Hand-over note: beginner's telescope

I spent the day with a retail chain that sells to families. They want a refractor telescope on its own tripod, pointed by hand, for the moon, planets and birds. They expect 30,000 a year and want a factory cost of 45 euros at most.

What they ask for:
- At least 60 mm of clear aperture, and 30 to 45 times magnification with the eyepiece supplied. The picture must be upright and the right way round.
- Focus from the stars down to 25 m. The focus must not creep under 3 N along the tube.
- It points from the horizon up to 65 degrees, all the way round. One hand moves it with 15 N at most, and a tube that is free to move stays where the hand leaves it.
- A beginner gets a bright star into the picture within a minute.
- Looking at the horizon, the eye height can be set anywhere from 1.05 to 1.2 m.
- Somebody will lean on it: 200 N straight down must not slide it shut.
- A place for 0.8 kg of accessories.
- No tools for setting up. Tube and folded tripod each fit a carton 1 m long, and the whole set weighs under 5 kg.
- Used outdoors at night, in dew, from -10 to 40 °C.
- Children use it. Any battery small enough to swallow must need a tool to reach, and its fastening must not come off as a loose part.

It must fit what they already sell: eyepieces with 31.75 mm barrels (socket bores 31.8 to 31.9 mm), M28.5 x 0.6 filters, and mounts that take a 44 mm dovetail bar with 15 degree flanks.

We can use our own moulding, painting and assembly shops. Our usual suppliers cover optics, castings, forgings, sheet metal, turned and milled parts, extrusions, rubber, springs, textiles, electronics, plating, wood and packaging.

**Design reasoning**

**Loads from a leaning adult and a guiding hand**

With legs splayed 27 degrees, 200 N on the head and about 30 N of weight above the leg locks put 230 / (3 × cos 27°) = 86 N along each leg. I design each leg lock for 100 N.

The brief allows 15 N at the hand, but a light tripod tips earlier. At about 4 kg, with the tipping edge 0.30 m from the centre and the grip 1.21 m up, a sideways push of 40 × 0.30 / 1.21 = 10 N lifts a foot. Panning has to stay well below that. A child bumping it may not, so a cloth bag for 3 kg of stones comes in the box, with three tapes to tie round the lower tubes: 70 × 0.30 / 1.21 = 17 N. The bag is 180 mm wide and 80 mm deep, and its tapes are marked to drop 80 mm over a run of 240 mm. At 18 degrees they lie flatter than the 27 degrees at which they would start to slide down, so they draw up against the lock collars. Below an eye height of about 1 m the bag rests on the ground and steadies nothing. A harder bump still tips it, and the manual must warn of that. Whether the chain accepts this is still to be asked. For the focuser I also take a child turning the knob against its stop with 20 N at the rim.

**Seventy millimetres at f/10**

A 60 mm lens would just pass. 70 mm gathers 1.36 times the light and still fits a stock 76 mm tube. A 400 mm focal length would make a short tube, but a two-glass lens at f/5.7 shows coloured edges; the usual rule asks for about f/8 at this aperture. 900 mm would make the tube about 940 mm long, tight in the carton. I take 700 mm, which gives 739 mm from dew shield to eyepiece collar.

The lenses are 76 mm across and sit in a moulded ASA cell on three lands bored to 76.06 mm. A 0.25 mm PET ring sets the air gap and an M78 x 1 retainer holds the stack.

**An upright picture at 37 times**

A plain mirror diagonal is cheaper but leaves the picture reversed left to right. A roof prism corrects both directions, so I pay for the glass.

The eyepiece has lenses of 40 and 30 mm focal length, effectively 6 mm apart: 40 × 30 / (40 + 30 - 6) = 18.75 mm, so 700 / 18.75 = 37 times.

**Focusing without turning the eyepiece**

A helical focuser would turn the diagonal with it, so I use rack and pinion. The rack is moulded into the ASA drawtube and runs in a channel, which stops rotation. The pinion has 16 teeth of module 0.6, so one turn moves 30 mm. The 39 mm knob gears the hand down four to one.

Stroke is 55 mm. Infinity lies about 18 mm out from the inner stop, and 25 m needs 700² / 24,300 = 20 mm more.

A leaf spring presses each shaft journal into its seat with 10 N. Rubbing on both sides at a friction of 0.2 holds 40 × 0.2 × 3 / 4.8 = 5 N along the drawtube.

**A head that one hand frees and guides**

Worm drives would point more finely, but the cost limit rules them out; I use two friction axes. A fork with its axis through the tube would balance better, but needs two arms round a 76 mm tube. I choose one cast arm with a saddle, which takes the standard dovetail directly. The price is a tube lying 112 mm above its tilt axis.

For panning, a 10 mm shoulder screw turns in a plastic bush. Its length fixes the compression of a coil spring: 17 N/mm × 5 mm = 85 N. With about 20 N of head weight on a PET washer of 31 mm mean radius, friction is 105 × 0.2 × 0.031 = 0.65 Nm, or 3 N at the grip. A small knob locks it.

For tilt, a separate clamp knob would occupy the second hand. Instead the handle is the clamp screw. Turned in, it draws the saddle's slit eye and an acetal bush shut on a 24 mm trunnion. Turned out one turn, it frees the tube and serves as the lever.

**Legs that stand tall and pack short**

An eye height of 1.2 m needs legs of about 1.03 m, longer than the carton even without the head. Two sections solve this; a third would add three more locks for no need. Drawn out, the legs are 1.22 m long; the stroke is 506 mm.

The tubes are stainless steel, 25 and 18 mm across with 0.8 mm walls. An 18 mm aluminium tube with a 3 mm wall would still be 8 % less stiff and 11 % heavier, and would need a finish.

Each lock presses a nylon pad on the lower tube. With friction of 0.15 on two sides, 100 N needs 333 N from the M6 screw, about 0.4 Nm on a 33 mm wing knob. In dew, friction may drop to 0.1, and the same turn holds only 67 N. A hand easily gives the knob 0.7 Nm, or 583 N on the pad, which then holds 2 × 0.1 × 583 = 117 N against 86 N; this must be tried wet.

**A brace that the tray locks**

With somebody leaning on it, each foot carries (200 + 40) / 3 = 80 N. On a slippery floor each leg then tries to spread with 80 N × 0.554 m = 44 Nm. A stop in the hub, some 15 mm from the hinge bolt, would see 3 kN. Brace arms 331 mm lower see only 134 N each. Stones in the bag add 10 N × 0.554 m = 6 Nm, but its tapes pull each leg inward with 10 × 240 / 80 = 30 N, and 30 N × 0.56 m = 17 Nm, so the tray must be on before the bag is tied. The tray twists under hooks on the arms, so they cannot fold while it is fitted, and it carries the accessories.

**A sight for somebody who has never used one**

The picture covers only 15.5 / 700 = 1.3 degrees of sky. A small finder scope has its own narrow field, so I use a red dot seen with both eyes open. A curved window of 168 mm radius sends a pinhole's light back as a distant dot. Two screws aim it by 1.8 degrees each way. The Sun seen through the tube blinds, so the manual and a label, not yet drawn, must warn of it.

A coin cell feeds the LED through 100 ohm, about 12 mA at most. Its lid has an M2 hexagon-socket screw, kept in the lid by a small washer.

**Processes for 30,000 a year**

Housings, focus knobs and optical fittings are moulded in ASA, which stands sunlight. Leg fittings are glass-filled nylon, except the acetal guide plugs. These tools need draft, even walls and few slides. Cut afterwards are the fits (lens seat, dew shield groove, fine threads, eyepiece socket and drawtube lands) and a few screw and hinge holes.

Hub, swivel and saddle are die-cast aluminium with machined bearings and tapped holes. The dovetail is sawn from an extrusion. Barrels, collar and pinion shaft are turned; springs are coiled or stamped, and so is the steel cover over the pinion.

I buy the lenses, prism, shoulder screw, pan bush, wave washer, potentiometer, star knobs, stone bag and all standard fasteners.

**Order of assembly**

Legs come first: brace collar, pressure pad and lock collar go on the upper tube, then the lower tube with its plug drops in and the foot is riveted on. Legs, brace and tray join the hub, then swivel, saddle and handle follow.

On the tube, dovetail and baffle go in before the lens cell closes the front. Focuser and finder follow. Diagonal and eyepiece are built separately and plugged in last.

**Check against the brief**

- Aperture: met, 69.8 mm at the spacer ring. Magnification: met, 37 times. Upright picture: met.
- Focus to 25 m: met, down to about 14 m. Creep under 3 N: to be tested; estimate 5 N.
- Pointing: to be tested. The tilt runs from -10 to 75 degrees, and the handle lies parallel to the tube. Set 8 degrees lower, it would dip between the legs above about 58 degrees, and at 60 degrees about 43 degrees of azimuth would be blocked. Now it dips only above about 66. At 65 degrees the grip runs 135 mm from the pan axis where the leg is at 97 mm, and passes it by (135 - 97) × cos 27° - 13 - 15 = 6 mm. That is too little for fingers, so there the hand must guide the grip from outside. A child's can still be pinched, so the tilt axis must move 22 mm further back, which widens the gap to 25 mm. Under the tube, 74 - 33 - 15 = 26 mm is left for fingers; both gaps must be tried with a gloved hand.
- Guiding force: panning, 3 to 5 N, to be tested. Tilt missed: a freed tube swings up to its stop, because its weight gives up to about 1.6 Nm. With enough drag to hold it there, lowering takes 2 × 1.6 / 0.2 = 16 N. The hand must keep hold. A torsion spring on the tilt axis must carry all but 0.4 Nm, and a stiffer wave washer must brake the freed joint with 0.8 Nm, as the present one gives only 2 × 45 × 0.2 × 0.014 = 0.25 Nm. The hand then needs (0.8 + 0.4) / 0.2 = 6 N. Still to be worked out are the room for the spring, its wire and the hold for its ends, and a washer that presses with 0.8 / (2 × 0.2 × 0.014) = 143 N.
- Star within a minute: to be tested.
- Eye height: met, 0.92 to 1.37 m.
- 200 N lean and 0.8 kg on the tray: to be tested.
- No tools for setting up: met, with knobs, thumbscrews and a twist-on tray, if the coin cell is fitted at the factory. Carton: met, folded tripod about 880 mm, with the handle standing out sideways, tube 739 mm. Mass: met, about 4 kg, of which the leg tubes are 1.5 kg.
- Dew and temperature: to be tested. Nothing is sealed, and at -10 °C the cell shrinks about 0.2 mm more than the glass, so its lands grip the lenses. With 0.06 mm of play they squeeze them by 0.14 mm: the lands must be made springy and their force on the glass worked out. The finder's board must be lacquered.
- Battery: tool met, by the hexagon-socket screw. Whether the 0.4 mm nylon washer keeps that screw in the lid is to be tested; if not, a steel one must.
- Dovetail and filter thread: met, 44 mm with 15 degree flanks and M28.5 x 0.6. Sockets: met, 31.85 mm. A reamer may pass its size by 0.025 mm, which would take a 31.9 mm bore over the limit.
- Cost: not costed. Friction axes, the moulded rack and the single cast arm serve it. Supplier prices and assembly times must still be added up against the 45 euros.

The model below has neither the torsion spring nor the stiffer wave washer yet, and both hold up its release. The coin cell, its contacts and the resistor are also missing and must be drawn first. The bag is packed loose and is not drawn.

design.py (build123d, millimetres) builds the pieces and their assembly, and ends with product, the parts list, where each made piece names the folder of its shop programs. Its other words: bodies: what moves as one, the first standing still; joins: how the copies of a body hold; joints: a tree, each at 0 in the pose drawn; lifted: off the floor for this move; stops: copies that meet at the end of a range; loops: pins that close a linkage; couples: gears, screws, belts and cables; followers: pushed along until they touch; springs: their two ends; cables: drawn only; order: each copy with the way it comes from, and how far; show: about six seconds of the product at work; tube: a soft hose that may be pinched shut; limbs: a latch, tab or flap that bends as part of its piece; carries: the load of its use; yearly: how many are made in a year; spec: the ratings, loads, sizes and flows of such a product; turn: leaves its place by turning. Part 1 of 3:

FILE: design.py
"""70 mm refractor telescope on an alt-azimuth head and a telescoping tripod."""
from functools import cache
from math import asin, atan, cos, degrees, pi, radians, sin, sqrt, tan

from build123d import *


PAN, ALT, SPLAY = -36, 17, 27
DRAFT, DIE_DRAFT = 1, 1.5

# Legs: z runs up the leg from its hinge, -x points inward
LEG_TURNS, HINGE_R, HINGE_BOLT = (90, 210, 330), 53.5, 5
LUG_W, LEG_TOP_W, LEG_TOP_ROOF, LEG_TOP_END = 23, 32, -14, -52
UPPER_D, LOWER_D = 25, 18
TUBE_WALL, UPPER_TOP, UPPER_END, LOWER_END = 0.8, -17, -604, -1197
LOCK_TOP, LOCK_END, LOCK_Z, LOCK_RIVETS, LOCK_BOSS = 30, -29, -13, (22, 6), 16.5  # from the upper tube's end
TOP_RIVETS, FOOT_RIVET = (-29, -45), -1189
RIVET_D, RIVET_HOLE, RIVET_TAIL, RIVET_SEAT, RIVET_GRIP = 3.2, 3.3, 4.6, 7.2, 3.3  # blind rivets
PLUG_L, PLUG_PIN, SLEEVE_L, PAD_T, PAD_W, PAD_END, NUT_X = 25, 3, 26, 1.8, 9.5, -19, -11.2
PLUG_END = UPPER_END + SLEEVE_L
PLUG_PIN_Z, LOWER_TOP = PLUG_END + 10, PLUG_END + PLUG_L - 2
LEG_STROKE = TOP_RIVETS[1] - RIVET_TAIL / 2 - PLUG_END - PLUG_L
FOOT_TOP, TIP_Z, TIP_R = -1181, -1220, 3.6
FOOT_TURNS = (0, 0, 120)  # the lower tubes are free to turn
WING_BOLT, WING_SPLIT = 25, -3
HUB_H = TIP_R - TIP_Z * cos(radians(SPLAY))

# Brace and tray
COLLAR_Z, COLLAR_SCREW, COLLAR_HINGE, COLLAR_W, EARS_W = -356, (-23, -356), (-40, -351), 18.4, 10.5
BRACE_OUT = HINGE_R + COLLAR_HINGE[0] * cos(radians(SPLAY)) - COLLAR_HINGE[1] * sin(radians(SPLAY))
BRACE_Z = COLLAR_HINGE[0] * sin(radians(SPLAY)) + COLLAR_HINGE[1] * cos(radians(SPLAY))
BRACE_IN, ARM_W, ARM_TOP, ARM_WALL, CENTRE_SPLIT = 17, 24, 10, 2.4, 3
ARM_TAIL, HINGE_SET = 8, 0.15  # each arm's tail stops on the centre; their hinge holes are offset, so that the play is used up when the brace lies flat
TRAY_D, TRAY_H, TAB_R, TAB_H = 201, 14, 118, 8
POST_D, TRAY_TWIST, FOLD = 12, 30, 64  # the brace folds until the legs are parallel
CLICK_X, CLICK_Y, CLICK_H, CLICK_BACK = (62, 88), (-23, -7), 1.8, 55  # the tray's sprung tongue

# Head: heights over the leg hinges; the saddle's sizes are from the tilt axis
HUB_D, HUB_LOW, HUB_WAIST, HUB_TOP, PAN_KNOB_Z = 66, -8, 8.5, 29, 21
SWIVEL_TOP, PIVOT_X, PIVOT_Z, CHEEK = 50, -20, 82, 28
SPIGOT_D, SPIGOT_END, THRUST_T, WASHER_T, LOCK_PAD = 58, 13, 0.5, 1, (4, 2.5)
PAN_SEAT, SHOULDER_D, SHOULDER_L, PAN_THREAD, PAN_TAP = 28.5, 10, 30, (8, 1.25), 15  # an ISO 7379 shoulder screw is the pan axle
BUSH_D, BUSH_L, BUSH_SEAT, PAN_SPRING_D, PAN_WIRE, PAN_SPRING_FREE = 12, 15, 13.5, 16, 2, 18  # the spring holds the head down with 85 N
BUSH_TOP, PAN_SPRING_L = BUSH_SEAT - WASHER_T + BUSH_L, BUSH_SEAT - 2 * WASHER_T - PAN_SEAT + SHOULDER_L
TRUNNION_D, TRUNNION_PLAY, BOLT_SEAT, EYE_R, EYE_BORE, EYE_FACE, WAVE_H = 24, 0.1, 6, 20, 26, 13, 1.5
TRUNNION_END = EYE_FACE + WASHER_T + WAVE_H
CAP_SEAT, CAP_GROOVE_D, CAP_GROOVE = 33, 34.3, (7.3, 10.3)
PEG_R, PEG_TURN, PEG_D, PEG_L, RIB_T, TILT_RANGE = 21.5, 60, 6, 9, 4.4, (-10, 75)
SADDLE_MID = (WASHER_T + CHEEK) / 2
HANDLE_TILT, HANDLE_RISE, HANDLE_BOSS = 0, 33, 20  # parallel to the tube, so that the handle passes over the legs
JAW_BACK, SLIT, HANDLE_NUT, HANDLE_HOLE = -18, (-4, -1), 3.4, 8.5
HANDLE_BACK = JAW_BACK - 1.6
ROD_D, GRIP_START, GRIP_L = 8, 141, 85
ROD_L, ROD_TIP, ROD_THREAD, ROD_PITCH, ROD_COLLAR = 171, 33, 18, 1.25, (12, 3)
SADDLE_TOP, JAW_H = 61, 14
SAFETY_X, CLAMP_Z, WALL_IN, WALL_OUT = 26, 68, 24.5, 32  # the far wall and its screws
DOVETAIL_W, DOVETAIL_FLANK = 44, 15  # the standard 44 mm telescope dovetail
DOVETAIL_L, DOVETAIL_H, DOVETAIL_SCREWS, DOVETAIL_SLOT = 116, 15.5, (-48, 48), 6
JAW_FLANK = 14  # the dovetail cutter's angle

# Optical tube: z runs forward along the optical axis, +x points to the dovetail
AXIS_H, TUBE_D, TUBE_T, TUBE_BACK, TUBE_FRONT = 112, 76, 1, -250, 249
CELL_BACK, RING_BACK, SHIELD_BACK, SHIELD_FRONT, SHIELD_SEAT = 221, 233, 242, 368, 89
APERTURE, LENS_D, LENS_SEAT, LENS_Z, FLINT_T, AIR_GAP, CROWN_T = 70, 76, 76.06, 252, 8, 0.25, 4
RETAINER_Z, RETAINER_T, RETAINER_THREAD = LENS_Z + FLINT_T + AIR_GAP + CROWN_T, 7, (78, 1)
CELL_FRONT, CELL_SCREW_Z, CELL_SCREW_R, BAFFLE_Z = 272, 237.5, 41.2, 100
SHIELD_GROOVE_D, SHIELD_GROOVE = 87.6, (SHIELD_BACK + 0.5, SHIELD_BACK + 3.5)
SCREW_TURNS, BODY_SCREW_Z = (0, 120, 240), -243

# Focuser
BODY_FRONT, BODY_BACK, DOME_BACK, SLEEVE_FRONT = -236, -332, -322, -280
COVER_X, COVER_SIZE, COVER_SCREWS = 33, (46, 32), (37, 24)
DRAW_D, DRAW_BACK, FOCUS_RANGE, DRAW_SOCKET = 38, -350, (-45, 10), 38.1
DRAW_STOP = SLEEVE_FRONT - FOCUS_RANGE[0]
DRAW_BORE, GLIDE_SEAT, GLIDE_T = 38.2, 20, 1.5
MODULE, TEETH, GEAR_W, RACK_X, PINION_Z = 0.6, 16, 10, 21, -314
PINION_X = RACK_X + MODULE * TEETH / 2
JOURNAL_D, JOURNAL_END, SHAFT_D, SHAFT_END, FLAT, FLAT_L, END_TAP = 6, 23.7, 8, 51, 3, 8, 8
KNOB_D, KNOB_Y, TYRE_SEAT, TYRE_W = 39, 44, 35, 9.5
LEAF_T, LEAF_W, LEAF_R, LEAF_FREE = 0.4, 16, 1.6, 5  # each arm is bent LEAF_FREE degrees further than it sits, and presses with 10 N
LEAF_PATH = [(-19.5, 3.8), (-14, 3.8), (-5, 0), (5, 0), (14, 3.8), (19.5, 3.8)]
COLLAR_D, COLLAR_FLANGE, COLLAR_FRONT, COLLAR_BACK, THUMB_Z, THUMB_TURNS = 44, 46, -342, -371, -363, (220, 100)

# Diagonal (from the prism's centre) and eyepiece (from its shoulder)
BARREL_D, SOCKET_BORE = 31.7, 31.85  # the 1.25 inch eyepiece standard
BARREL_L, BARREL_BORE, BARREL_SPIGOT, BARREL_THREAD = 25, 26, 5, (30, 0.75)
FILTER_THREAD, FILTER_DEPTH = (28.5, 0.6), 5  # the 1.25 inch filter thread
NOSE_X, DIAGONAL_W, SOCKET_TOP, SOCKET_SCREW_Z = 23, 38, 52, 48
SOCKET_FLOOR, SOCKET_DRILL, SOCKET_DEPTH, SOCKET_BOSS = 21, 31.5, 28, 22
PRISM, PRISM_W, DIAGONAL_SCREWS = 17.5, 30, ((-20.6, 18.4), (17.4, -19.6))
EYE_LENS_D, EYE_CLEAR, FIELD_LENS_Z, FIELD_LENS_T, EYE_LENS_Z, EYE_SEAT = 20, 17, 11.4, 2.35, 21.8, 28
FIELD_STOP_Z, FOCAL_PLANE_Z, FIELD_D = 4.5, -0.9, 15.5

# Finder: x runs forward, z outward from the optical axis
FINDER_ROLL, RAIL_TOP, RAIL_W, RAIL_GROOVE, BRACKET_FLOOR = 30, 60, 14, 56.5, 41
BRACKET_SCREWS, JAW_SCREWS, JAW_SCREW_Z, JAW_HEEL, BASE_TOP = (-226, -207), (-236.5, -209.5), 63, 0.4, 67.5
FINDER_W, FINDER_LOW, FINDER_ROOF, HOOD_Z, WINDOW_X = 20, 69, 80, 102, -176
YOKE_LOW, YOKE_W, YOKE_PIN, YOKE_PIVOT_X, YOKE_SPRING_X = 70, 9, (-221, 73.5), -212, -204
SWING_SPRING_X = -248  # behind its screw, so that it also presses the body against its pivot
SWING_X, SWING_Z, DIMMER_X, DIMMER_Z = -240, 75, -186, 82
LIFT_X, LIFT_VEE, AIM_RANGE, ADJUSTER_L, ADJUSTER_PITCH = -258, 2.2, 1.8, 14, 0.5
LED_Z, PINHOLE_X, PINHOLE_D, FOIL_D, FOIL_T, WINDOW_R = 84, -257.7, 0.25, 3, 0.1, 168  # the pinhole lies in the window's focus
BEAM_RISE = degrees(atan((HOOD_Z - LED_Z) / (WINDOW_X - PINHOLE_X)))  # the window leans by half of this, and sends the dot straight back
PIVOT_D, SQUEEZED, YOKE_SEAT = 4.5, 0.8, 1.92  # a squeezed O-ring takes the end play out of each pivot
PIVOT_TOP = FINDER_ROOF + 2 + SQUEEZED
SPRING_D, SPRING_WIRE, SPRING_L = 4.6, 0.6, 11
WELL_X, WELL_D, BOARD_D, BOARD_T, BOARD_Z = -185, 29, 26, 1, 69
LID_SCREW_Y, LID_EAR, LID_TONGUE, KEEPER_T = 17.5, 4.5, (6, 1.3, 1.8), 0.4
SWITCH_PADS, DIMMER_PADS, LED_PADS, WIRE_PITCH = (4, 2), (-1, 2), (-8, 0), 3.5

X, Y, Z = Vector(1, 0, 0), Vector(0, 1, 0), Vector(0, 0, 1)
CUT, KEEP = Mode.SUBTRACT, Mode.INTERSECT


def outline(plane, *corners):
    """A polygon; a corner (u, v, r) is rounded."""
    area = sum(a[0] * b[1] - a[1] * b[0] for a, b in zip(corners, corners[1:] + corners[:1]))
    with BuildSketch(plane) as sketch:
        Polygon(*[c[:2] for c in corners[::1 if area > 0 else -1]], align=None)
        for u, v, r in (c for c in corners if len(c) == 3):
            fillet(sketch.vertices().sort_by_distance((u, v, 0))[0], r)
    return sketch.sketch


def mirrored(*corners):
    """The corners of an outline that is symmetric about u = 0."""
    return [*corners, *[(-c[0], *c[1:]) for c in reversed(corners)]]


def turned(*corners, mode=Mode.ADD):
    revolve(outline(Plane.XZ, *corners), Axis.Z, mode=mode)


def boss(at, way, d, length, draft=0, mode=Mode.ADD):
    """A round boss or core pin that narrows along its way."""
    plane, tip = Plane(at, z_dir=way), d / 2 - length * tan(radians(draft))
    add(Solid.make_cone(d / 2, tip, length, plane) if draft else Solid.make_cylinder(d / 2, length, plane), mode=mode)


def hole(at, way, d, depth, draft=0):
    boss(at, way, d, depth, draft, CUT)


def gate_flat(x, z, height):
    """A flat on a round piece, so that the gate's scar lies below its fit."""
    extrude(outline(level(z), *rect(x, x + 2, -9, 9)), height, taper=-0.6, mode=CUT)


def rect(u0, u1, v0, v1, *r):
    return [(u0, v0, *r), (u1, v0, *r), (u1, v1, *r), (u0, v1, *r)]


def polar(r, turn, z=0):
    return Vector(r * cos(radians(turn)), r * sin(radians(turn)), z)


def level(z):
    return Plane.XY.offset(z)


def side(y):
    """The XZ plane at y; it faces -y."""
    return Plane.XZ.offset(-y)


def aim(at, way):
    return Plane(at, z_dir=way).location


# ---------------------------------------------------------------- tripod

def rivet_seat(tube_d, z):
    return Vector(TUBE_WALL - tube_d / 2 - RIVET_GRIP, 0, z)


def rivet_hole(tube_d, z):
    hole(rivet_seat(tube_d, z), X, RIVET_HOLE, RIVET_GRIP)
    hole(rivet_seat(tube_d, z), -X, RIVET_SEAT, 1)


@cache
def make_leg_top():
    ear, half = LUG_W / 2 + 0.1, LEG_TOP_W / 2
    with BuildPart() as top:
        extrude(outline(Plane.XZ, *mirrored((3, -36), (11.5, LEG_TOP_ROOF), (8.8, 9.5, 8.5))), half + 1, both=True)
        extrude(outline(Plane.YZ, *mirrored((14.4, -36), (half + 0.1, LEG_TOP_ROOF), (half - 0.15, 10))), 12, both=True, mode=KEEP)
        extrude(outline(Plane.YZ, *mirrored((ear - 0.1, LEG_TOP_ROOF), (ear + 0.15, 10))), 12, both=True, mode=CUT)
        turned((0, LEG_TOP_ROOF), (15.5, LEG_TOP_ROOF), (15, LEG_TOP_END, 0.8), (0, LEG_TOP_END))
        hole((0, 0, LEG_TOP_END), Z, UPPER_D + 0.7, UPPER_TOP - LEG_TOP_END, 0.5)
        hole((0, -half - 1, 0), Y, HINGE_BOLT + 0.3, LEG_TOP_W + 2)
        for z in TOP_RIVETS:
            rivet_hole(UPPER_D, z)
    return top.part


@cache
def make_upper_tube():
    with BuildPart() as tube:
        boss((0, 0, UPPER_END), Z, UPPER_D, UPPER_TOP - UPPER_END)
        hole((0, 0, UPPER_END), Z, UPPER_D - 2 * TUBE_WALL, UPPER_TOP - UPPER_END)
        for z in (*TOP_RIVETS, *[UPPER_END + z for z in LOCK_RIVETS]):
            hole((0, 0, z), -X, RIVET_HOLE, UPPER_D)
    return tube.part


@cache
def make_lower_tube():
    with BuildPart() as tube:
        boss((0, 0, LOWER_END), Z, LOWER_D, LOWER_TOP - LOWER_END)
        hole((0, 0, LOWER_END), Z, LOWER_D - 2 * TUBE_WALL, LOWER_TOP - LOWER_END)
        hole((0, 0, FOOT_RIVET), -X, RIVET_HOLE, LOWER_D)
        hole((0, -LOWER_D, PLUG_PIN_Z), Y, PLUG_PIN + 0.1, 2 * LOWER_D)
    return tube.part


@cache
def make_guide_plug():
    with BuildPart() as plug:
        turned((9.25, PLUG_END), (11.5, PLUG_END), (11.28, LOWER_TOP + 2, 0.8), (6, LOWER_TOP + 2), (6, LOWER_TOP), (9.04, LOWER_TOP))
        hole((0, -UPPER_D, PLUG_PIN_Z), Y, PLUG_PIN + 0.1, 2 * UPPER_D)
        gate_flat(11.2, PLUG_END, PLUG_L)
    return plug.part


def lock_nut():
    return aim((NUT_X, 0, LOCK_Z), -X) * make_nut(6)


@cache
def make_lock_collar():
    with BuildPart() as collar:
        turned((0, LOCK_TOP), (15.3, LOCK_TOP, 0.8), (15.7, 0), (15, -2.5), (12.6, -3.5), (12.2, LOCK_END, 0.8), (0, LOCK_END))
        extrude(outline(Plane.XY, (0, -8.8), (0, 8.8), (-15.2, 8.8, 4), (-15.2, -8.8, 4)), LOCK_END, taper=0.5)
        boss((NUT_X, 0, LOCK_Z), -X, LOCK_BOSS, 8.8, 3)
        hole((0, 0, LOCK_TOP), -Z, UPPER_D + 0.6, LOCK_TOP, 0.5)
        hole((0, 0, 0), -Z, LOWER_D + 0.8, -LOCK_END, 0.5)
        extrude(outline(Plane.XY, *rect(NUT_X - 0.17, -5, -PAD_W / 2 - 0.4, PAD_W / 2 + 0.4)), LOCK_END + 2.5, taper=0.5, mode=CUT)  # the pad's pocket
        add(lock_nut(), mode=CUT)
        hole((NUT_X, 0, LOCK_Z), -X, 6.4, 10)
        for z in LOCK_RIVETS:
            rivet_hole(UPPER_D, z)
    return collar.part


def pad_bore():
    bore = LOWER_D / 2
    with BuildPart() as room:
        turned((0, SLEEVE_L), (bore + 0.9, SLEEVE_L), (bore + 0.5, SLEEVE_L - 2), (bore + 0.28, 0), (bore + 0.07, LOCK_Z + 6), (bore - 0.04, PAD_END), (0, PAD_END))
    return room.part


@cache
def make_pressure_pad():
    """It hangs from a sleeve in the upper tube's end, which also stops the guide plug."""
    r = UPPER_D / 2 - TUBE_WALL - 0.1
    with BuildPart() as pad:
        boss((0, 0, 0), Z, 2 * r, SLEEVE_L, 0.5)
        extrude(outline(Plane.XY, *rect(-LOWER_D / 2 - PAD_T - 0.1, -6, -PAD_W / 2, PAD_W / 2, 1)), PAD_END, taper=0.5)
        add(pad_bore(), mode=CUT)
        extrude(outline(level(SLEEVE_L), *rect(-r - 1, -6, -3.2, 3.2)), LOCK_RIVETS[1] - 3 - SLEEVE_L, taper=DRAFT, mode=CUT)  # clears the rivets' tails
        gate_flat(r - 0.4, 0, SLEEVE_L)
    return pad.part


@cache
def make_wing_knob():
    with BuildPart() as knob:
        with BuildSketch(level(WING_SPLIT)) as wings:
            Circle(16.5)
            with PolarLocations(24.5, 3, 60):
                Circle(17.4, mode=CUT)
            fillet(wings.vertices(), 1.2)
        extrude(amount=9.5, taper=3)
        with BuildSketch(level(WING_SPLIT)), PolarLocations(11.3, 3):
            SlotOverall(6.5, 3.4)
        extrude(amount=7.5, taper=3, mode=CUT)
        boss((0, 0, WING_SPLIT), -Z, 12.5, 3.5, 15)
        add(make_bolt(6, WING_BOLT), mode=CUT)
    return knob.part


@cache
def make_foot():
    with BuildPart() as foot:
        turned((0, FOOT_TOP), (11.8, FOOT_TOP), (11.5, LOWER_END - 1.5, 1.5), (5.6, LOWER_END - 4, 2), (TIP_R, TIP_Z), (0, TIP_Z))
        with Locations((0, 0, TIP_Z)):
            Sphere(TIP_R)
        hole((0, 0, FOOT_TOP), -Z, LOWER_D + 0.4, FOOT_TOP - LOWER_END, 0.5)
        hole((0, 0, LOWER_END), -Z, 6.4, 22, 5)
        rivet_hole(LOWER_D, FOOT_RIVET)
    return foot.part


def collar_opening():
    with BuildPart() as room:
        boss((0, 0, COLLAR_Z + 14), -Z, UPPER_D + 0.38, 22, 0.5)
        extrude(outline(level(COLLAR_Z + 14), *rect(-51, 0, -1.6, 1.6)), -22, taper=0.5)
    return room.part


@cache
def make_brace_collar():
    (hx, hz), half = COLLAR_HINGE, COLLAR_W / 2
    with BuildPart() as collar:
        boss((0, 0, COLLAR_Z - 8), Z, UPPER_D + 5.4, 22)
        extrude(outline(level(COLLAR_Z - 8), *rect(-50, 0, -EARS_W / 2, EARS_W / 2)), 22)
        shape = outline(Plane.XZ, (16, COLLAR_Z - 6.5), (16, COLLAR_Z + 6.5), (-24, COLLAR_Z + 6.5, 20), (hx - 4.5, hz + 8, 6.3), (hx - 8.5, hz - 4.5, 6.3), (-27, COLLAR_Z - 6.5, 20))
        extrude(shape, 16, both=True, taper=0.5, mode=KEEP)
        for way in (-Y, Y):
            boss((hx, 0, hz), way, 9.5, half, DRAFT)
        add(collar_opening(), mode=CUT)
        for x, z in (COLLAR_SCREW, COLLAR_HINGE):
            hole((x, -half, z), Y, 4.3, COLLAR_W)
    return collar.part


def arm_channel():
    half = ARM_W / 2 - 2.4
    with BuildPart() as room:
        extrude(outline(level(-10), *rect(BRACE_IN - 9, BRACE_OUT + 12, -half, half)), ARM_TOP + 11, taper=0.5)
        extrude(outline(level(ARM_TOP - ARM_WALL), *rect(0, BRACE_OUT - 8, -half, half)), 4, mode=CUT)
    return room.part

@cache
def make_brace_arm():
    half, web, tab = ARM_W / 2, ARM_TOP - ARM_WALL, ARM_TOP + TAB_H + 0.4
    with BuildPart() as arm:
        shape = [(BRACE_IN - ARM_TAIL, ARM_TOP), (BRACE_IN - ARM_TAIL, -6, 5.5), (BRACE_OUT - 9, -6), (BRACE_OUT, -9.5, 6), (BRACE_OUT + 9, -3, 6), (BRACE_OUT + 7, ARM_TOP, 7)]
        extrude(outline(Plane.XZ, *shape), half, both=True, taper=0.5)
        add(arm_channel(), mode=CUT)
        # the hook that holds the tray's tab
        hook = [(TAB_R + 2.5, web), (165, web), (163, ARM_TOP), (136, 25.5, 4), (110, 25, 1.5), (110, tab), (TAB_R + 2.5, tab)]
        extrude(outline(Plane.XZ, *hook), 4, both=True, taper=0.5)
        for way in (-1, 1):
            extrude(outline(side(4 * way), (123.5, ARM_TOP + 0.5), (156, ARM_TOP + 0.5), (135.4, 22.7), (113, 22.7), (113, 20.3), (123.5, 20.3)), 2.8 * way, mode=CUT)
        for x, z in ((BRACE_IN, HINGE_SET), (BRACE_OUT, 0)):
            hole((x, -half, z), Y, 4.3, ARM_W)
    return arm.part


@cache
def make_brace_centre(moulded=False):
    top, half = ARM_TOP - ARM_WALL, COLLAR_W / 2
    with BuildPart() as lug:
        for z in (top, -6):
            extrude(outline(level(CENTRE_SPLIT), *rect(half * tan(radians(30)) - 3, BRACE_IN + 6.2, -half, half)), z - CENTRE_SPLIT, taper=0.5)
        shape = [(0, top), (BRACE_IN + 0.3, top), (BRACE_IN + 6.2, CENTRE_SPLIT), (BRACE_IN + 6, -6, 5.5), (0, -6)]
        extrude(outline(Plane.XZ, *shape), half + 1, both=True, mode=KEEP)
        for end, z in ((30, CENTRE_SPLIT), (BRACE_IN - 3, top - ARM_WALL)):
            extrude(outline(level(-6), *rect(-1, end, -half + 3, half - 3)), z + 6, taper=0.5, mode=CUT)
        if not moulded:
            hole((BRACE_IN, -half, -HINGE_SET), Y, 4.3, COLLAR_W)
    with BuildPart() as centre:
        with PolarLocations(0, 3):
            add(lug.part)
        boss((0, 0, top - ARM_WALL), Z, 17, 2 * ARM_WALL, DRAFT)
        boss((0, 0, ARM_TOP), Z, POST_D - 0.3, 7, DRAFT)  # the tray's post
        hole((0, 0, -6), Z, 9, 20.5, 3)
    return centre.part


def tab_ramp():
    """Leads a tab under its hook while the pip still lifts the tray."""
    with BuildPart() as room:
        extrude(outline(Plane.YZ.offset(TAB_R - 12), (-16, TAB_H), (-7, TAB_H), (-16, TAB_H - 3)), 15)
    return room.part

@cache
def make_tray():
    with BuildPart() as tab:
        extrude(outline(level(TAB_H), (90, -18), (TAB_R, -14, 4), (TAB_R, 14, 4), (90, 18)), -TAB_H, taper=DRAFT)
        extrude(outline(level(TAB_H), (TRAY_D / 2 + 0.2, -14.4), (TAB_R - 2, -12.2, 2), (TAB_R - 2, 12.2, 2), (TRAY_D / 2 + 0.2, 14.4)), 2 - TAB_H, taper=DRAFT, mode=CUT)
        add(tab_ramp(), mode=CUT)
    r = TRAY_D / 2
    with BuildPart() as tray:
        with PolarLocations(0, 3):
            add(tab.part)
        turned((0, 0), (r - 2, 0, 1), (r, TAB_H), (r - 0.1, TRAY_H, 0.6), (0, TRAY_H))
        turned((0, 2), (r - 3.5, 2, 1), (r - 2.1, TAB_H), (r - 1.9, TRAY_H), (0, TRAY_H), mode=CUT)
        boss((0, 0, 2), Z, POST_D + 4, 5, DRAFT)
        hole((0, 0, 0), Z, POST_D + 0.2, 7, DRAFT)
        # a lug stops the twist at one side of an arm, and the tongue's pip clicks in at the other
        (root, tip), (y0, y1), edge = CLICK_X, CLICK_Y, ARM_W / 2 + 0.05
        extrude(outline(Plane.XY, *rect(tip - 10, tip, edge, edge + 2)), -3, taper=DRAFT)
        slot = (root, y0 - 1.5), (tip + 1.5, y0 - 1.5), (tip + 1.5, y1 + 1.5), (root, y1 + 1.5), (root, y1), (tip, y1), (tip, y0), (root, y0)
        extrude(outline(Plane.XY, *slot), 2, mode=CUT)
        extrude(outline(Plane.YZ.offset(tip - 4), (-edge, 0), (-edge - CLICK_H / tan(radians(CLICK_BACK)), -CLICK_H), (-edge - 2.2, -CLICK_H), (-edge - 7, 0)), 4)
    return tray.part


# ---------------------------------------------------------------- head

@cache
def make_hub(cast=False):
    r, half = HUB_D / 2, LUG_W / 2
    with BuildPart() as lug:
        extrude(outline(level(HUB_WAIST), *rect(10, HINGE_R + 8, -half - 0.1, half + 0.1)), HUB_LOW - HUB_WAIST, taper=DRAFT)
        fillet(lug.edges().filter_by(Axis.Y).group_by(Axis.Z)[0].sort_by(Axis.X)[-1], 7.5)
        extrude(outline(level(HUB_LOW), *rect(9, 70, -7.8, 7.8)), 13, taper=2, mode=CUT)
        with Locations(Rot(0, 0, 180)):  # two ribs under the cup, opposite each lug
            add([extrude(outline(level(HUB_WAIST), *rect(15, 31.5, y - 1.5, y + 1.5)), HUB_LOW - HUB_WAIST, taper=DIE_DRAFT, mode=Mode.PRIVATE) for y in (-4.5, 4.5)])
    with BuildPart() as hub:
        with PolarLocations(0, 3, LEG_TURNS[0]):
            add(lug.part)
        turned((0, HUB_LOW), (21, HUB_LOW), (r, HUB_WAIST), (r - 0.4, HUB_TOP), (0, HUB_TOP))
        extrude(outline(level(HUB_WAIST), *rect(-6, 6, -r - 4, -20)), PAN_KNOB_Z + 6 - HUB_WAIST, taper=DIE_DRAFT)
        turned((0, HUB_TOP), (29.7, HUB_TOP), (29.2, 9, 2), (20, -4, 1), (17, -4, 1), (16.1, BUSH_SEAT + 4, 1.5),
               (9.9, BUSH_SEAT + 4, 1.5), (9.4, BUSH_TOP), (0, BUSH_TOP), mode=CUT)
        hole((0, 0, HUB_LOW), Z, 27, BUSH_SEAT - HUB_LOW, 2.5)
        hole((0, 0, BUSH_SEAT), Z, BUSH_D - 0.8, BUSH_L, DIE_DRAFT)
        if not cast:
            hole((0, 0, BUSH_SEAT), Z, BUSH_D, BUSH_L)
            hole((0, -20, PAN_KNOB_Z), -Y, 5, 20)
            for turn in LEG_TURNS:
                hole(polar(HINGE_R, turn) + polar(15, turn - 90), polar(1, turn + 90), HINGE_BOLT + 0.2, 30)
    return hub.part


@cache
def make_thrust_washer():
    with BuildPart() as washer:
        turned(*rect(SPIGOT_D / 2 + 0.25, HUB_D / 2 - 0.5, 0, THRUST_T))
    return washer.part


@cache
def make_pan_lock_pad():
    with BuildPart() as pad:
        boss((0, 0, 0), -Z, *LOCK_PAD, DRAFT)
    return pad.part


def cap_groove(face, way):
    hole(face + way * CAP_GROOVE[0], way, CAP_GROOVE_D, CAP_GROOVE[1] - CAP_GROOVE[0])


@cache
def make_swivel(cast=False):
    r, low, pivot = HUB_D / 2, HUB_TOP + THRUST_T, Vector(PIVOT_X, 0, PIVOT_Z)
    stock, head = 0.4 * cast, Vector(PIVOT_X, -CHEEK, PIVOT_Z)
    peg_clear = degrees(atan((PEG_L - PEG_D) / 2 / PEG_R) + asin((PEG_D + RIB_T + 0.15) / 2 / PEG_R))
    with BuildPart() as swivel:
        shape = [(-22, low + 0.3), (7, low + 0.3), (7, 102, 7), (PIVOT_X, 116, 40), (-47, 102, 6), (-47, 50)]
        extrude(outline(Plane.XZ, *shape), CHEEK, taper=DRAFT)
        fillet(swivel.edges().group_by(Axis.Y)[0].group_by(Axis.X)[-1], 4)
        step = (-50, 51), (3.5, 63, 32), (3.5, 120), (20, 120), (20, 20), (-50, 20)  # the step that sweeps round the cap
        extrude(outline(side(-CHEEK), *step), -1.8, taper=30, mode=CUT)
        extrude(outline(side(-CHEEK), (-40.5, 50.5, 1), (-21, 34), (-1, 34), (-1, 61, 1.5)), 4 - CHEEK, taper=DIE_DRAFT, mode=CUT)
        with BuildSketch(Plane.XZ):  # pocket on the inner side; its two ribs stop the tilt
            add(outline(Plane.XY, (-43.5, 53.4), (3.5, 65.8), (3.5, 100), (PIVOT_X, 112, 36), (-43.5, 100)))
            for turn in (PEG_TURN + TILT_RANGE[0] - peg_clear, PEG_TURN + TILT_RANGE[1] + peg_clear):
                with Locations(Pos(PIVOT_X, PIVOT_Z) * Rot(0, 0, turn)):
                    Rectangle(40, RIB_T, align=(Align.MIN, Align.CENTER), mode=CUT)
            with Locations((PIVOT_X, PIVOT_Z)):
                Circle(16, mode=CUT)
        extrude(amount=CHEEK - 4, taper=DRAFT, mode=CUT)
        boss(head + 3 * Y, Y, 41, 21, 11.5)
        with BuildPart():  # the base, domed under the cheek
            turned((0, low), (r, low), (r - 0.3, SWIVEL_TOP - 1, 2), (0, SWIVEL_TOP + 0.5))
            extrude(outline(Plane.YZ, (-r - 1, low), (-r - 1, SWIVEL_TOP + 1, 17), (r + 1, SWIVEL_TOP + 1), (r + 1, low)), r + 1, both=True, mode=KEEP)
        extrude(outline(Plane.XZ, *rect(29.5, 40, low + 2, 60)), 20, both=True, taper=-DRAFT, mode=CUT)
        boss((0, 0, low), -Z, SPIGOT_D, low - SPIGOT_END, DIE_DRAFT)
        turned((25.2, SPIGOT_END), (24.6, SWIVEL_TOP - 5, 2), (8.5, SWIVEL_TOP - 4, 2), (8, PAN_SEAT), (0, PAN_SEAT), (0, SPIGOT_END), mode=CUT)
        hole((0, 0, PAN_SEAT), Z, 6.2, PAN_TAP + 2, DIE_DRAFT)
        with BuildPart():  # the trunnion and its lead-in
            boss(pivot, Y, TRUNNION_D - TRUNNION_PLAY + 3 * stock, TRUNNION_END, DIE_DRAFT * cast)
            boss(pivot, Y, TRUNNION_D - 1.5 + 2 * TRUNNION_END, TRUNNION_END, 45, KEEP)
        hole(head, Y, CAP_SEAT - 2 * stock, CAP_GROOVE[1], DIE_DRAFT * cast)
        hole(head, Y, 32, CHEEK - 7, 10)
        with BuildSketch(Plane.XZ.offset(7)), Locations((PIVOT_X, PIVOT_Z)):  # pocket for the bolt's head
            RegularPolygon(8.4, 6, major_radius=False)
        extrude(amount=-7 - BOLT_SEAT, taper=DIE_DRAFT, mode=CUT)
        hole(pivot + BOLT_SEAT * Y, Y, 10.7, TRUNNION_END - BOLT_SEAT, DIE_DRAFT)
        if not cast:
            cap_groove(head, Y)
            hole((0, 0, PAN_SEAT), Z, 6.8, PAN_TAP + 2)
            hole((0, 0, PAN_SEAT), Z, PAN_THREAD[0], PAN_TAP)
    return swivel.part


def handle_place():
    """The pan handle's axis in the saddle; z points forward, from the tilt axis."""
    return Rot(0, -HANDLE_TILT, 0) * Pos(0, SADDLE_MID, HANDLE_RISE) * Rot(0, 90, 0)


@cache
def make_saddle(cast=False):
    half, stock, rod = CHEEK - SADDLE_MID, 0.4 * cast, Plane(handle_place())
    top = SADDLE_TOP + JAW_H
    with BuildPart() as plate:
        extrude(outline(level(53), *rect(-39.5, 39.5, -27.5, WALL_OUT, 2)), top - 53, taper=2)
        extrude(outline(Plane.YZ, (-28, 55), (SADDLE_MID, 54), (35, 54.5), (35, top), (-28, top)), 40, both=True, mode=KEEP)
        extrude(outline(level(top), *rect(-45, 45, -18, WALL_IN)), -JAW_H, taper=2, mode=CUT)
        extrude(outline(side(-17), *mirrored((12, SADDLE_TOP), (17, top))), 12, mode=CUT)
        for x0, x1 in ((-45, -5), (5, SAFETY_X - 5)):
            extrude(outline(level(top), *rect(x0, x1, WALL_IN + 3.5, 40)), -JAW_H, taper=2, mode=CUT)
    with BuildPart() as saddle:
        middle = side(SADDLE_MID)
        clamp = middle.rotated((0, -HANDLE_TILT, 0))
        for way in (-Y, Y):
            boss(middle.origin, way, 2 * EYE_R, half, DRAFT)
        extrude(outline(middle, (-1, 0), (16.5, -3), (38, 57), (-38, 57), (-38, 46, 2), (-1, 46, 2)), half, both=True, taper=DRAFT)
        # the clamp's jaw, cored from both sides, and its slit
        extrude(outline(clamp, *rect(JAW_BACK, SLIT[0], 0, HANDLE_RISE + 9)), half, both=True, taper=DRAFT)
        for y, way in ((WASHER_T, -1), (CHEEK, 1)):
            extrude(outline(clamp.offset(SADDLE_MID - y), *rect(SLIT[0] - 0.3, SLIT[1] + 0.3, 5, 43)), way * half, taper=DRAFT, mode=CUT)
            hole((0, y, 0), -way * Y, EYE_BORE - 1, half, DIE_DRAFT)
            with BuildSketch(side(y)):
                add(outline(Plane.XY, (-34.5, 49.5), (3.1, 49.5, 3), (2.9, 10), (17.4, 9), (34, 56), (-34.5, 56)))
                add(outline(Plane.XY.rotated((0, 0, HANDLE_TILT)), *rect(JAW_BACK + 4, SLIT[0] - 4, 10, HANDLE_RISE + 5.5, 1)))
                Circle(EYE_R, mode=CUT)
            extrude(amount=way * (half - 2), taper=DIE_DRAFT, mode=CUT)
        add(plate.part)
        with BuildPart():  # the half-round casing of the handle's nut and tip
            boss(rod.origin + rod.z_dir, rod.z_dir, HANDLE_BOSS, 45)
            extrude(outline(middle, (-8, 15), (21.3, 15), (33.7, 50), (-8, 50)), half, mode=KEEP)
        flats, height = HEXAGON[ROD_D]
        for x1, z in ((HANDLE_NUT + height + 0.4, flats / 2 + 0.2), (23.5, 5.6)):  # their pocket, open to the far side
            with BuildPart(mode=CUT):
                extrude(outline(clamp.offset(-2.5), *rect(HANDLE_NUT - 0.06, x1, HANDLE_RISE - z, HANDLE_RISE + z)), 11, taper=0.5)
                boss(rod.origin, rod.z_dir, 2.3 * z, 30, mode=KEEP)
        with BuildSketch(middle), PolarLocations(PEG_R, 1, PEG_TURN):  # the peg that meets the swivel's ribs
            SlotOverall(PEG_L + 0.55, PEG_D + 0.55, rotation=90)
        extrude(amount=SADDLE_MID + 4, taper=DRAFT)
        hole((0, CHEEK, 0), -Y, CAP_SEAT - 2 * stock, CHEEK - EYE_FACE, DIE_DRAFT * cast)
        if not cast:
            hole((0, 0, 0), Y, EYE_BORE, CHEEK)
            cap_groove(CHEEK * Y, -Y)
            flank = (-DOVETAIL_W / 2, SADDLE_TOP), (-DOVETAIL_W / 2 + JAW_H * tan(radians(JAW_FLANK)), top)
            extrude(outline(Plane.YZ, *flank, (0, top), (0, SADDLE_TOP)), 45, both=True, mode=CUT)
            hole(rod.origin + rod.z_dir * JAW_BACK, rod.z_dir, HANDLE_HOLE, HANDLE_NUT - JAW_BACK)
            for x, d in ((0, 5), (SAFETY_X, 4)):
                hole((x, 20, CLAMP_Z), Y, d, 20)
    return saddle.part


@cache
def make_tilt_bush():
    """A slit liner with an even wall, which lies straight once it is fitted; its rib keys it in the slit of the saddle's eye."""
    length = EYE_FACE - 0.2
    with BuildPart() as bush:
        boss((0, 0, 0), Z, CAP_SEAT - 1, WASHER_T)
        boss((0, 0, 0), Z, EYE_BORE + 0.1, length, 0.6)
        extrude(outline(level(WASHER_T), *rect(SLIT[0] + 0.4, SLIT[1] - 0.4, -14.5, -12.2)), 6, taper=DRAFT)
        hole((0, 0, 0), Z, TRUNNION_D + 0.1, length, 0.6)
        extrude(outline(level(length), *rect(-1, 1, 10, 18)), -length, taper=0.5, mode=CUT)
    return bush.part


@cache
def make_friction_washer():
    with BuildPart() as washer:
        turned(*rect(TRUNNION_D / 2 + 0.15, CAP_SEAT / 2 - 0.5, 0, WASHER_T))
    return washer.part


@cache
def make_pivot_cap():
    r, (catch, end) = CAP_SEAT / 2 - 0.1, CAP_GROOVE
    with BuildPart() as arms:  # four snap arms
        turned((r, 0), (r - 0.03, 0.13 - catch), (r + 0.55, -catch - 0.45), (r + 0.55, -catch - 0.9), (r - 0.3, 0.3 - end), (r - 1.05, 0.3 - end), (r - 1.25, 0))
        with BuildSketch(), GridLocations(28, 28, 2, 2):
            Rectangle(10, 10)
        extrude(amount=-end, taper=DRAFT, mode=KEEP)
    with BuildPart() as cap:
        turned((0, 6.2), (8, 6.2), (9, 7), (12, 7, 1.5), (13.5, 5.9), (19.5, 5, 3.5), (EYE_R, 0), (r - 1.25, 0), (r - 1.6, 3.4), (11, 4.8), (0, 4.6))
        add(arms.part)
    return cap.part


@cache
def make_handle_rod():
    r, (d, collar) = ROD_D / 2, ROD_COLLAR
    with BuildPart() as rod:
        turned((0, ROD_TIP), (r, ROD_TIP), (r, 0), (d / 2, 0, 0.5), (d / 2, -collar, 0.5), (r, -collar, 0.8), (r, -ROD_L), (0, -ROD_L))
    return rod.part


@cache
def make_handle_grip():
    seat = ROD_L - GRIP_START
    with BuildPart() as grip:
        turned((0, 0), (6.3, 0, 1), (14.8, -40, 130), (13.6, -73, 80), (10.8, -GRIP_L, 1), (0, -GRIP_L))
        turned((0, -GRIP_L), (9.7, -GRIP_L), (9.35, -44), (9.1, -28), (8, -20), (6.2, -20), (6.05, -seat - 2.5), (0, -seat - 2.5), mode=CUT)
        hole((0, 0, 0), -Z, ROD_D, seat)
        for way in (-1, 1):  # two shallow flutes
            with BuildSketch(side(15 * way)), Locations((0, -50)):
                SlotOverall(48, 9, rotation=90)
            extrude(amount=3.4 * way, taper=10, mode=CUT)
    return grip.part


# ---------------------------------------------------------------- optical tube

def dovetail_section():
    """Across and up from the bar's sole; the tube lies in the shallow seat."""
    half, seat = DOVETAIL_W / 2, AXIS_H - TUBE_D / 2 - SADDLE_TOP
    right = [(6, DOVETAIL_SLOT), (6, 0), (half, 0), (half - DOVETAIL_H * tan(radians(DOVETAIL_FLANK)), DOVETAIL_H)]
    return mirrored(*right, (13.8, DOVETAIL_H), (9.5, seat + 1.15), (5, seat + 0.27), (1, seat))


@cache
def make_dovetail_bar():
    with BuildPart() as bar:
        extrude(outline(Plane.YZ, *dovetail_section()), DOVETAIL_L / 2, both=True)
        for x in DOVETAIL_SCREWS:
            hole((x, 0, 0), Z, 5.5, DOVETAIL_H)
    return bar.part


def tube_holes():
    """Turn, place along the tube and diameter of each hole."""
    return ([(turn, z, d) for turn in SCREW_TURNS for z, d in ((BODY_SCREW_Z, 3.2), (CELL_SCREW_Z, 3.4))]
            + [(0, z, 5.5) for z in DOVETAIL_SCREWS] + [(180 - FINDER_ROLL, z, 3.4) for z in BRACKET_SCREWS])


@cache
def make_main_tube():
    with BuildPart() as tube:
        turned(*rect(TUBE_D / 2 - TUBE_T, TUBE_D / 2, TUBE_BACK, TUBE_FRONT))
        for turn, z, d in tube_holes():
            hole((0, 0, z), polar(1, turn), d, TUBE_D)
    return tube.part


@cache
def make_baffle():
    with BuildPart() as baffle:
        turned((29.5, 0), (36.85, 0), (36.75, 10), (35.2, 10), (35.1, 1.3), (29.5, 1.3))
        gate_flat(36.4, 0, 10)
    return baffle.part


@cache
def make_lens_cell(moulded=False):
    bore = LENS_D / 2 + 0.2
    with BuildPart() as cell:
        turned((TUBE_D / 2 + 0.35, CELL_BACK), (43.6, CELL_BACK, 1.5), (44.97, RING_BACK - 2), (45, RING_BACK), (43.2, RING_BACK), (42.6, CELL_BACK + 2.5), (41.3, CELL_BACK + 2.5), (40.75, CELL_FRONT),
               (bore + 0.2, CELL_FRONT), (bore, LENS_Z), (APERTURE / 2, LENS_Z), (APERTURE / 2, TUBE_FRONT), (TUBE_D / 2 + 0.1, TUBE_FRONT))
        for r, z, width in ((43.5, CELL_BACK + 2, 2.4), (SHIELD_SEAT / 2 + 0.12, RING_BACK - 1, 2.2)):  # ribs that carry ring and shield
            with BuildSketch(level(z)), PolarLocations(r - 2.5, 6, 30):
                Rectangle(5, width)
            extrude(amount=CELL_FRONT - z, taper=0.5)
        with BuildSketch(level(LENS_Z)), PolarLocations(LENS_D / 2 + 0.5, 3, 60):  # three lands, bored to centre both lenses
            Rectangle(2, 6)
        extrude(amount=RETAINER_Z - LENS_Z, taper=0.5)
        if not moulded:
            hole((0, 0, LENS_Z), Z, LENS_SEAT, RETAINER_Z - LENS_Z)
            for turn in SCREW_TURNS:
                hole((0, 0, CELL_SCREW_Z), polar(1, turn), 3.4, 45)
            turned(*rect(SHIELD_GROOVE_D / 2, 46, *SHIELD_GROOVE), mode=CUT)
            hole((0, 0, CELL_FRONT), -Z, RETAINER_THREAD[0], CELL_FRONT - RETAINER_Z)
    return cell.part


@cache
def make_lens(d, clear, edge, back_r, front_r):
    """A lens; a positive radius is convex."""
    # its faces are flat outside the clear diameter
    sag = lambda radius: radius - radius * sqrt(1 - (clear / 2 / radius) ** 2)
    with BuildPart() as lens:
        with BuildSketch(Plane.XZ):
            with BuildLine():
                Polyline((clear / 2, 0), (d / 2, 0), (d / 2, edge), (clear / 2, edge))
                back = (0, -sag(back_r) if back_r else 0)
                RadiusArc((clear / 2, edge), (0, edge + sag(front_r)), -front_r)
                Line((0, edge + sag(front_r)), back)
                RadiusArc(back, (clear / 2, 0), -back_r) if back_r else Line(back, (clear / 2, 0))
            make_face()
        revolve(axis=Axis.Z)
    return lens.part


@cache
def make_lens_spacer():
    with BuildPart() as spacer:
        turned(*rect(APERTURE / 2 - 0.1, LENS_D / 2, 0, AIR_GAP))
    return spacer.part


@cache
def make_retainer(moulded=False):
    r, top = RETAINER_THREAD[0] / 2, RETAINER_T + 12
    with BuildPart() as ring:
        turned((APERTURE / 2, 0), (r - 1.2, 0), (r, 1.2), (r + 0.1 * moulded, RETAINER_T - 0.8), (r - 1.4, RETAINER_T), (r - 1.55, top), (APERTURE / 2 + 0.6, top))
        with Locations((0, 0, top)):
            Box(2 * r, 2.5, 3, mode=CUT)  # slots for the key
    return ring.part


@cache
def make_trim_ring():
    r = SHIELD_SEAT / 2
    with BuildPart() as ring:
        turned((r + 0.15, RING_BACK), (46.3, RING_BACK, 0.6), (46.8, SHIELD_BACK), (r + 0.25, SHIELD_BACK))
    return ring.part


@cache
def make_dew_shield():
    r, catch = SHIELD_SEAT / 2, SHIELD_GROOVE[1]
    bead = (r + 0.1, catch + 0.08), (r - 0.5, catch - 0.52), (r - 0.5, catch - 1.5)  # snaps into the groove in the cell's ribs
    with BuildPart() as shield:
        turned((r + 0.4, SHIELD_BACK), (46.7, SHIELD_BACK), (53.6, 346), (54.5, SHIELD_FRONT, 0.6), (52.7, SHIELD_FRONT, 0.6), (51.6, 346),
               (45.9, SHIELD_BACK + 20), (r + 0.2, SHIELD_BACK + 12), *bead)
    return shield.part

# ---------------------------------------------------------------- focuser

def cover_screws():
    return [(a * COVER_SCREWS[0] / 2, PINION_Z + b * COVER_SCREWS[1] / 2) for a in (-1, 1) for b in (-1, 1)]


def rack_channel():
    with BuildPart() as room:
        extrude(outline(level(SLEEVE_FRONT), *rect(15, RACK_X + 1.5, -GEAR_W / 2 - 0.7, GEAR_W / 2 + 0.7)), BODY_BACK - SLEEVE_FRONT, taper=0.5)
    return room.part

@cache
def make_focuser_body(moulded=False):
    seat, floor = Plane.YZ.offset(COVER_X), 14.5
    with BuildPart() as body:
        turned((0, BODY_FRONT), (36.5, BODY_FRONT, 0.6), (36.65, TUBE_BACK), (39, TUBE_BACK), (38.7, -274), (37.8, -275), (36.3, -303, 40), (30.5, DOME_BACK, 2),
               (23, DOME_BACK), (22.8, BODY_BACK), (0, BODY_BACK))
        with BuildPart(mode=CUT):  # the hollow round the sleeve, with three pads for the screws
            turned((0, BODY_FRONT), (0, SLEEVE_FRONT), (22.4, SLEEVE_FRONT), (22.8, DOME_BACK + 2.5), (28.8, DOME_BACK + 2.5), (33.9, -302.5, 38), (34.7, -275), (35.1, BODY_FRONT))
            for turn in SCREW_TURNS:
                extrude(outline(Plane((0, 0, DOME_BACK), polar(1, turn), Z), *rect(28.3, 40, -3.2, 3.2)), BODY_FRONT - DOME_BACK, taper=0.5, mode=CUT)
        for turn in SCREW_TURNS:  # lands that back the tube at the screws
            extrude(outline(Plane((0, 0, TUBE_BACK), polar(1, turn), Z), *rect(35, 36.9, -2.5, 2.5)), BODY_FRONT - TUBE_BACK - 2, taper=0.5)
        extrude(outline(level(DOME_BACK + 1), *rect(-28.5, -21, -2.2, 2.2)), BODY_BACK - DOME_BACK - 1, taper=2)  # the nib over the sleeve
        for z in (BODY_BACK, PINION_Z + 17.7):
            extrude(outline(level(DOME_BACK + 1), (12, -23.5), (COVER_X + 1, -23.1), (COVER_X + 1, 23.1), (12, 23.5)), z - DOME_BACK - 1, taper=0.5)
        extrude(outline(level(PINION_Z), *rect(19.5, 24.6, -GEAR_W / 2 - 2.8, GEAR_W / 2 + 2.8)), SLEEVE_FRONT - PINION_Z, taper=0.5)
        extrude(outline(seat, *rect(-23.8, 23.8, BODY_BACK - 1, PINION_Z + 16.5)), 8, taper=-2, mode=CUT)
        with BuildPart(mode=CUT):  # the room of pinion and leaf spring
            with BuildSketch(seat), Locations((0, PINION_Z)):
                Rectangle(2 * LEAF_PATH[-1][0] + 0.6, LEAF_W + 0.6)
                Rectangle(30, 29)
            extrude(amount=floor - COVER_X, taper=DRAFT)
            boss((0, 0, BODY_BACK), Z, 45.6, 40, mode=CUT)
            extrude(outline(Plane.YZ.offset(floor), *rect(-GEAR_W / 2 - 3, GEAR_W / 2 + 3, BODY_BACK, SLEEVE_FRONT)), 9.5, taper=DRAFT, mode=CUT)
        hole((0, 0, SLEEVE_FRONT), -Z, 41.4, SLEEVE_FRONT - BODY_BACK, 0.55)
        for turn, r in [(180, GLIDE_SEAT), *[(turn, DRAW_D / 2 - 0.6) for turn in range(45, 360, 90)]]:  # lands for felt and drawtube
            extrude(outline(Plane((0, 0, BODY_BACK), polar(1, turn), Z), *rect(r, 21.7, -2.5, 2.5)), SLEEVE_FRONT - BODY_BACK, taper=0.5)
        add(rack_channel(), mode=CUT)
        extrude(outline(seat, *rect(-GEAR_W / 2 - 1, GEAR_W / 2 + 1, PINION_Z - 6.5, PINION_Z + 6.5)), -14, taper=DRAFT, mode=CUT)
        hole((PINION_X, -30, PINION_Z), Y, JOURNAL_D + 0.1, 60)
        extrude(outline(Plane.XZ, (PINION_X, PINION_Z - 3.05), (38, PINION_Z - 3.3), (38, PINION_Z + 3.3), (PINION_X, PINION_Z + 3.05)), 30, both=True, mode=CUT)
        for way in (-1, 1):
            extrude(outline(side(23.5 * way), *rect(PINION_X - 4.6, 38, PINION_Z - 4.6, PINION_Z + 4.6, 4)), -6 * way, mode=CUT)
        for y, z in cover_screws():
            hole((COVER_X, y, z), -X, 2.4, 19, 0.6)
        if not moulded:
            hole((0, 0, BODY_BACK), Z, DRAW_BORE, SLEEVE_FRONT - BODY_BACK)
            for turn in SCREW_TURNS:
                hole((0, 0, BODY_SCREW_Z), polar(1, turn), 2.3, 40)
    return body.part


@cache
def make_drawtube():
    r, pitch, front = DRAW_D / 2, pi * MODULE, DRAW_STOP + 3
    tip, root, lean = RACK_X + MODULE, RACK_X - 1.25 * MODULE, tan(radians(20))
    with BuildPart() as tube:
        turned((16.2, DRAW_BACK), (r - 0.6, DRAW_BACK), (r, DRAW_BACK + 0.6), (r, DRAW_STOP - 0.15), (21.8, DRAW_STOP + 0.1), (21.8, front), (17.25, front))
        extrude(outline(Plane.YZ.offset(r - 1), *rect(-GEAR_W / 2, GEAR_W / 2, PINION_Z - 16, DRAW_STOP + 1)), tip - r + 1)
        gap = lambda x: pitch / 4 + 0.04 + (x - RACK_X) * lean
        with BuildSketch(Plane.XZ), Locations(*[(0, PINION_Z + k * pitch) for k in range(-7, 27)]):
            Polygon((root, -gap(root)), (tip, -gap(tip)), (tip, gap(tip)), (root, gap(root)), align=None)
        extrude(amount=GEAR_W / 2, both=True, mode=CUT)
    return tube.part


@cache
def make_glide_pad():
    with BuildPart() as pad:
        extrude(outline(Plane.XY, *rect(-24, 24, -2, 2, 0.5)), GLIDE_T)
    return pad.part


@cache
def make_collar():
    r, flange = COLLAR_D / 2, COLLAR_FLANGE / 2
    with BuildPart() as collar:
        turned((SOCKET_BORE / 2 + 0.5, COLLAR_BACK), (r - 0.5, COLLAR_BACK), (r, COLLAR_BACK + 0.5), (r, COLLAR_FRONT - 5), (flange, COLLAR_FRONT - 1), (flange, COLLAR_FRONT),
               (DRAW_SOCKET / 2, COLLAR_FRONT), (DRAW_SOCKET / 2, DRAW_BACK), (SOCKET_BORE / 2, DRAW_BACK), (SOCKET_BORE / 2, COLLAR_BACK + 0.5))
        for turn in THUMB_TURNS:
            hole((0, 0, THUMB_Z), polar(1, turn), 3, 25)
    return collar.part


@cache
def make_pinion_shaft():
    pitch_r = MODULE * TEETH / 2
    base, tip, root = pitch_r * cos(radians(20)), pitch_r + MODULE, pitch_r - 1.25 * MODULE
    involute = lambda r: degrees(sqrt(max(r * r - base * base, 0)) / base) - degrees(pi / 2 - asin(min(base / r, 1)))
    flank = lambda r, way: polar(r, way * (90 / TEETH - 0.2 + involute(pitch_r) - involute(r)))
    with BuildSketch() as tooth:
        with BuildLine():
            for way in (-1, 1):
                Line((0, 0), flank(base, way))
                ThreePointArc(*[flank(r, way) for r in (base, pitch_r + 0.1, tip)])
            ThreePointArc(flank(tip, -1), (tip, 0), flank(tip, 1))
        make_face()
    with BuildPart() as shaft:
        r, tapped = SHAFT_D / 2, SHAFT_END - END_TAP
        turned((1.5, SHAFT_END), (r - 0.4, SHAFT_END), (r, SHAFT_END - 0.4), (r, JOURNAL_END), (JOURNAL_D / 2, JOURNAL_END), (JOURNAL_D / 2, 0), (0, 0),
               (0, tapped - 3.7), (1.25, tapped - 3), (1.25, tapped), (1.5, tapped))
        extrude(outline(level(SHAFT_END), *rect(FLAT, r, -r, r)), -FLAT_L, mode=CUT)
        mirror(about=Plane.XY)
        with BuildSketch():
            Circle(root)
            with PolarLocations(0, TEETH):
                add(tooth.sketch)
        extrude(amount=GEAR_W / 2, both=True)
    return shaft.part


@cache
def make_leaf_spring():
    with BuildPart() as leaf:
        with BuildSketch(Plane.XZ):
            with BuildLine():
                FilletPolyline(*[(u, v + LEAF_T / 2) for u, v in LEAF_PATH], radius=LEAF_R + LEAF_T / 2)
            trace(line_width=LEAF_T)
        extrude(amount=LEAF_W / 2, both=True)
        hole((0, 0, 0), Z, 4, 1)
    return leaf.part


@cache
def make_pinion_cover():
    with BuildPart() as cover:
        with BuildSketch():
            RectangleRounded(*COVER_SIZE, 2)
            with GridLocations(*COVER_SCREWS, 2, 2):
                Circle(1.6, mode=CUT)
        extrude(amount=1)
    return cover.part


@cache
def make_focus_knob():
    r, seat, web = KNOB_D / 2, TYRE_SEAT / 2, SHAFT_END - KNOB_Y
    with BuildPart() as knob:
        turned((1.7, web + 2), (3.6, web + 2), (4.2, 11), (9, 11, 1), (10, 10), (16, 10.5), (17.3, 12), (r - 0.3, 12, 1), (r, TYRE_W), (seat, TYRE_W), (seat - 0.1, 0),
               (seat - 1.9, 0), (seat - 2.1, 8.2, 0.5), (6.2, 8.2, 0.5), (6, 0), (1.7, 0))
        with BuildSketch():
            Circle(SHAFT_D / 2 + 0.1)
            Polygon(*rect(FLAT + 0.1, 5, -5, 5), align=None, mode=CUT)
        extrude(amount=web, taper=0.5, mode=CUT)
    return knob.part
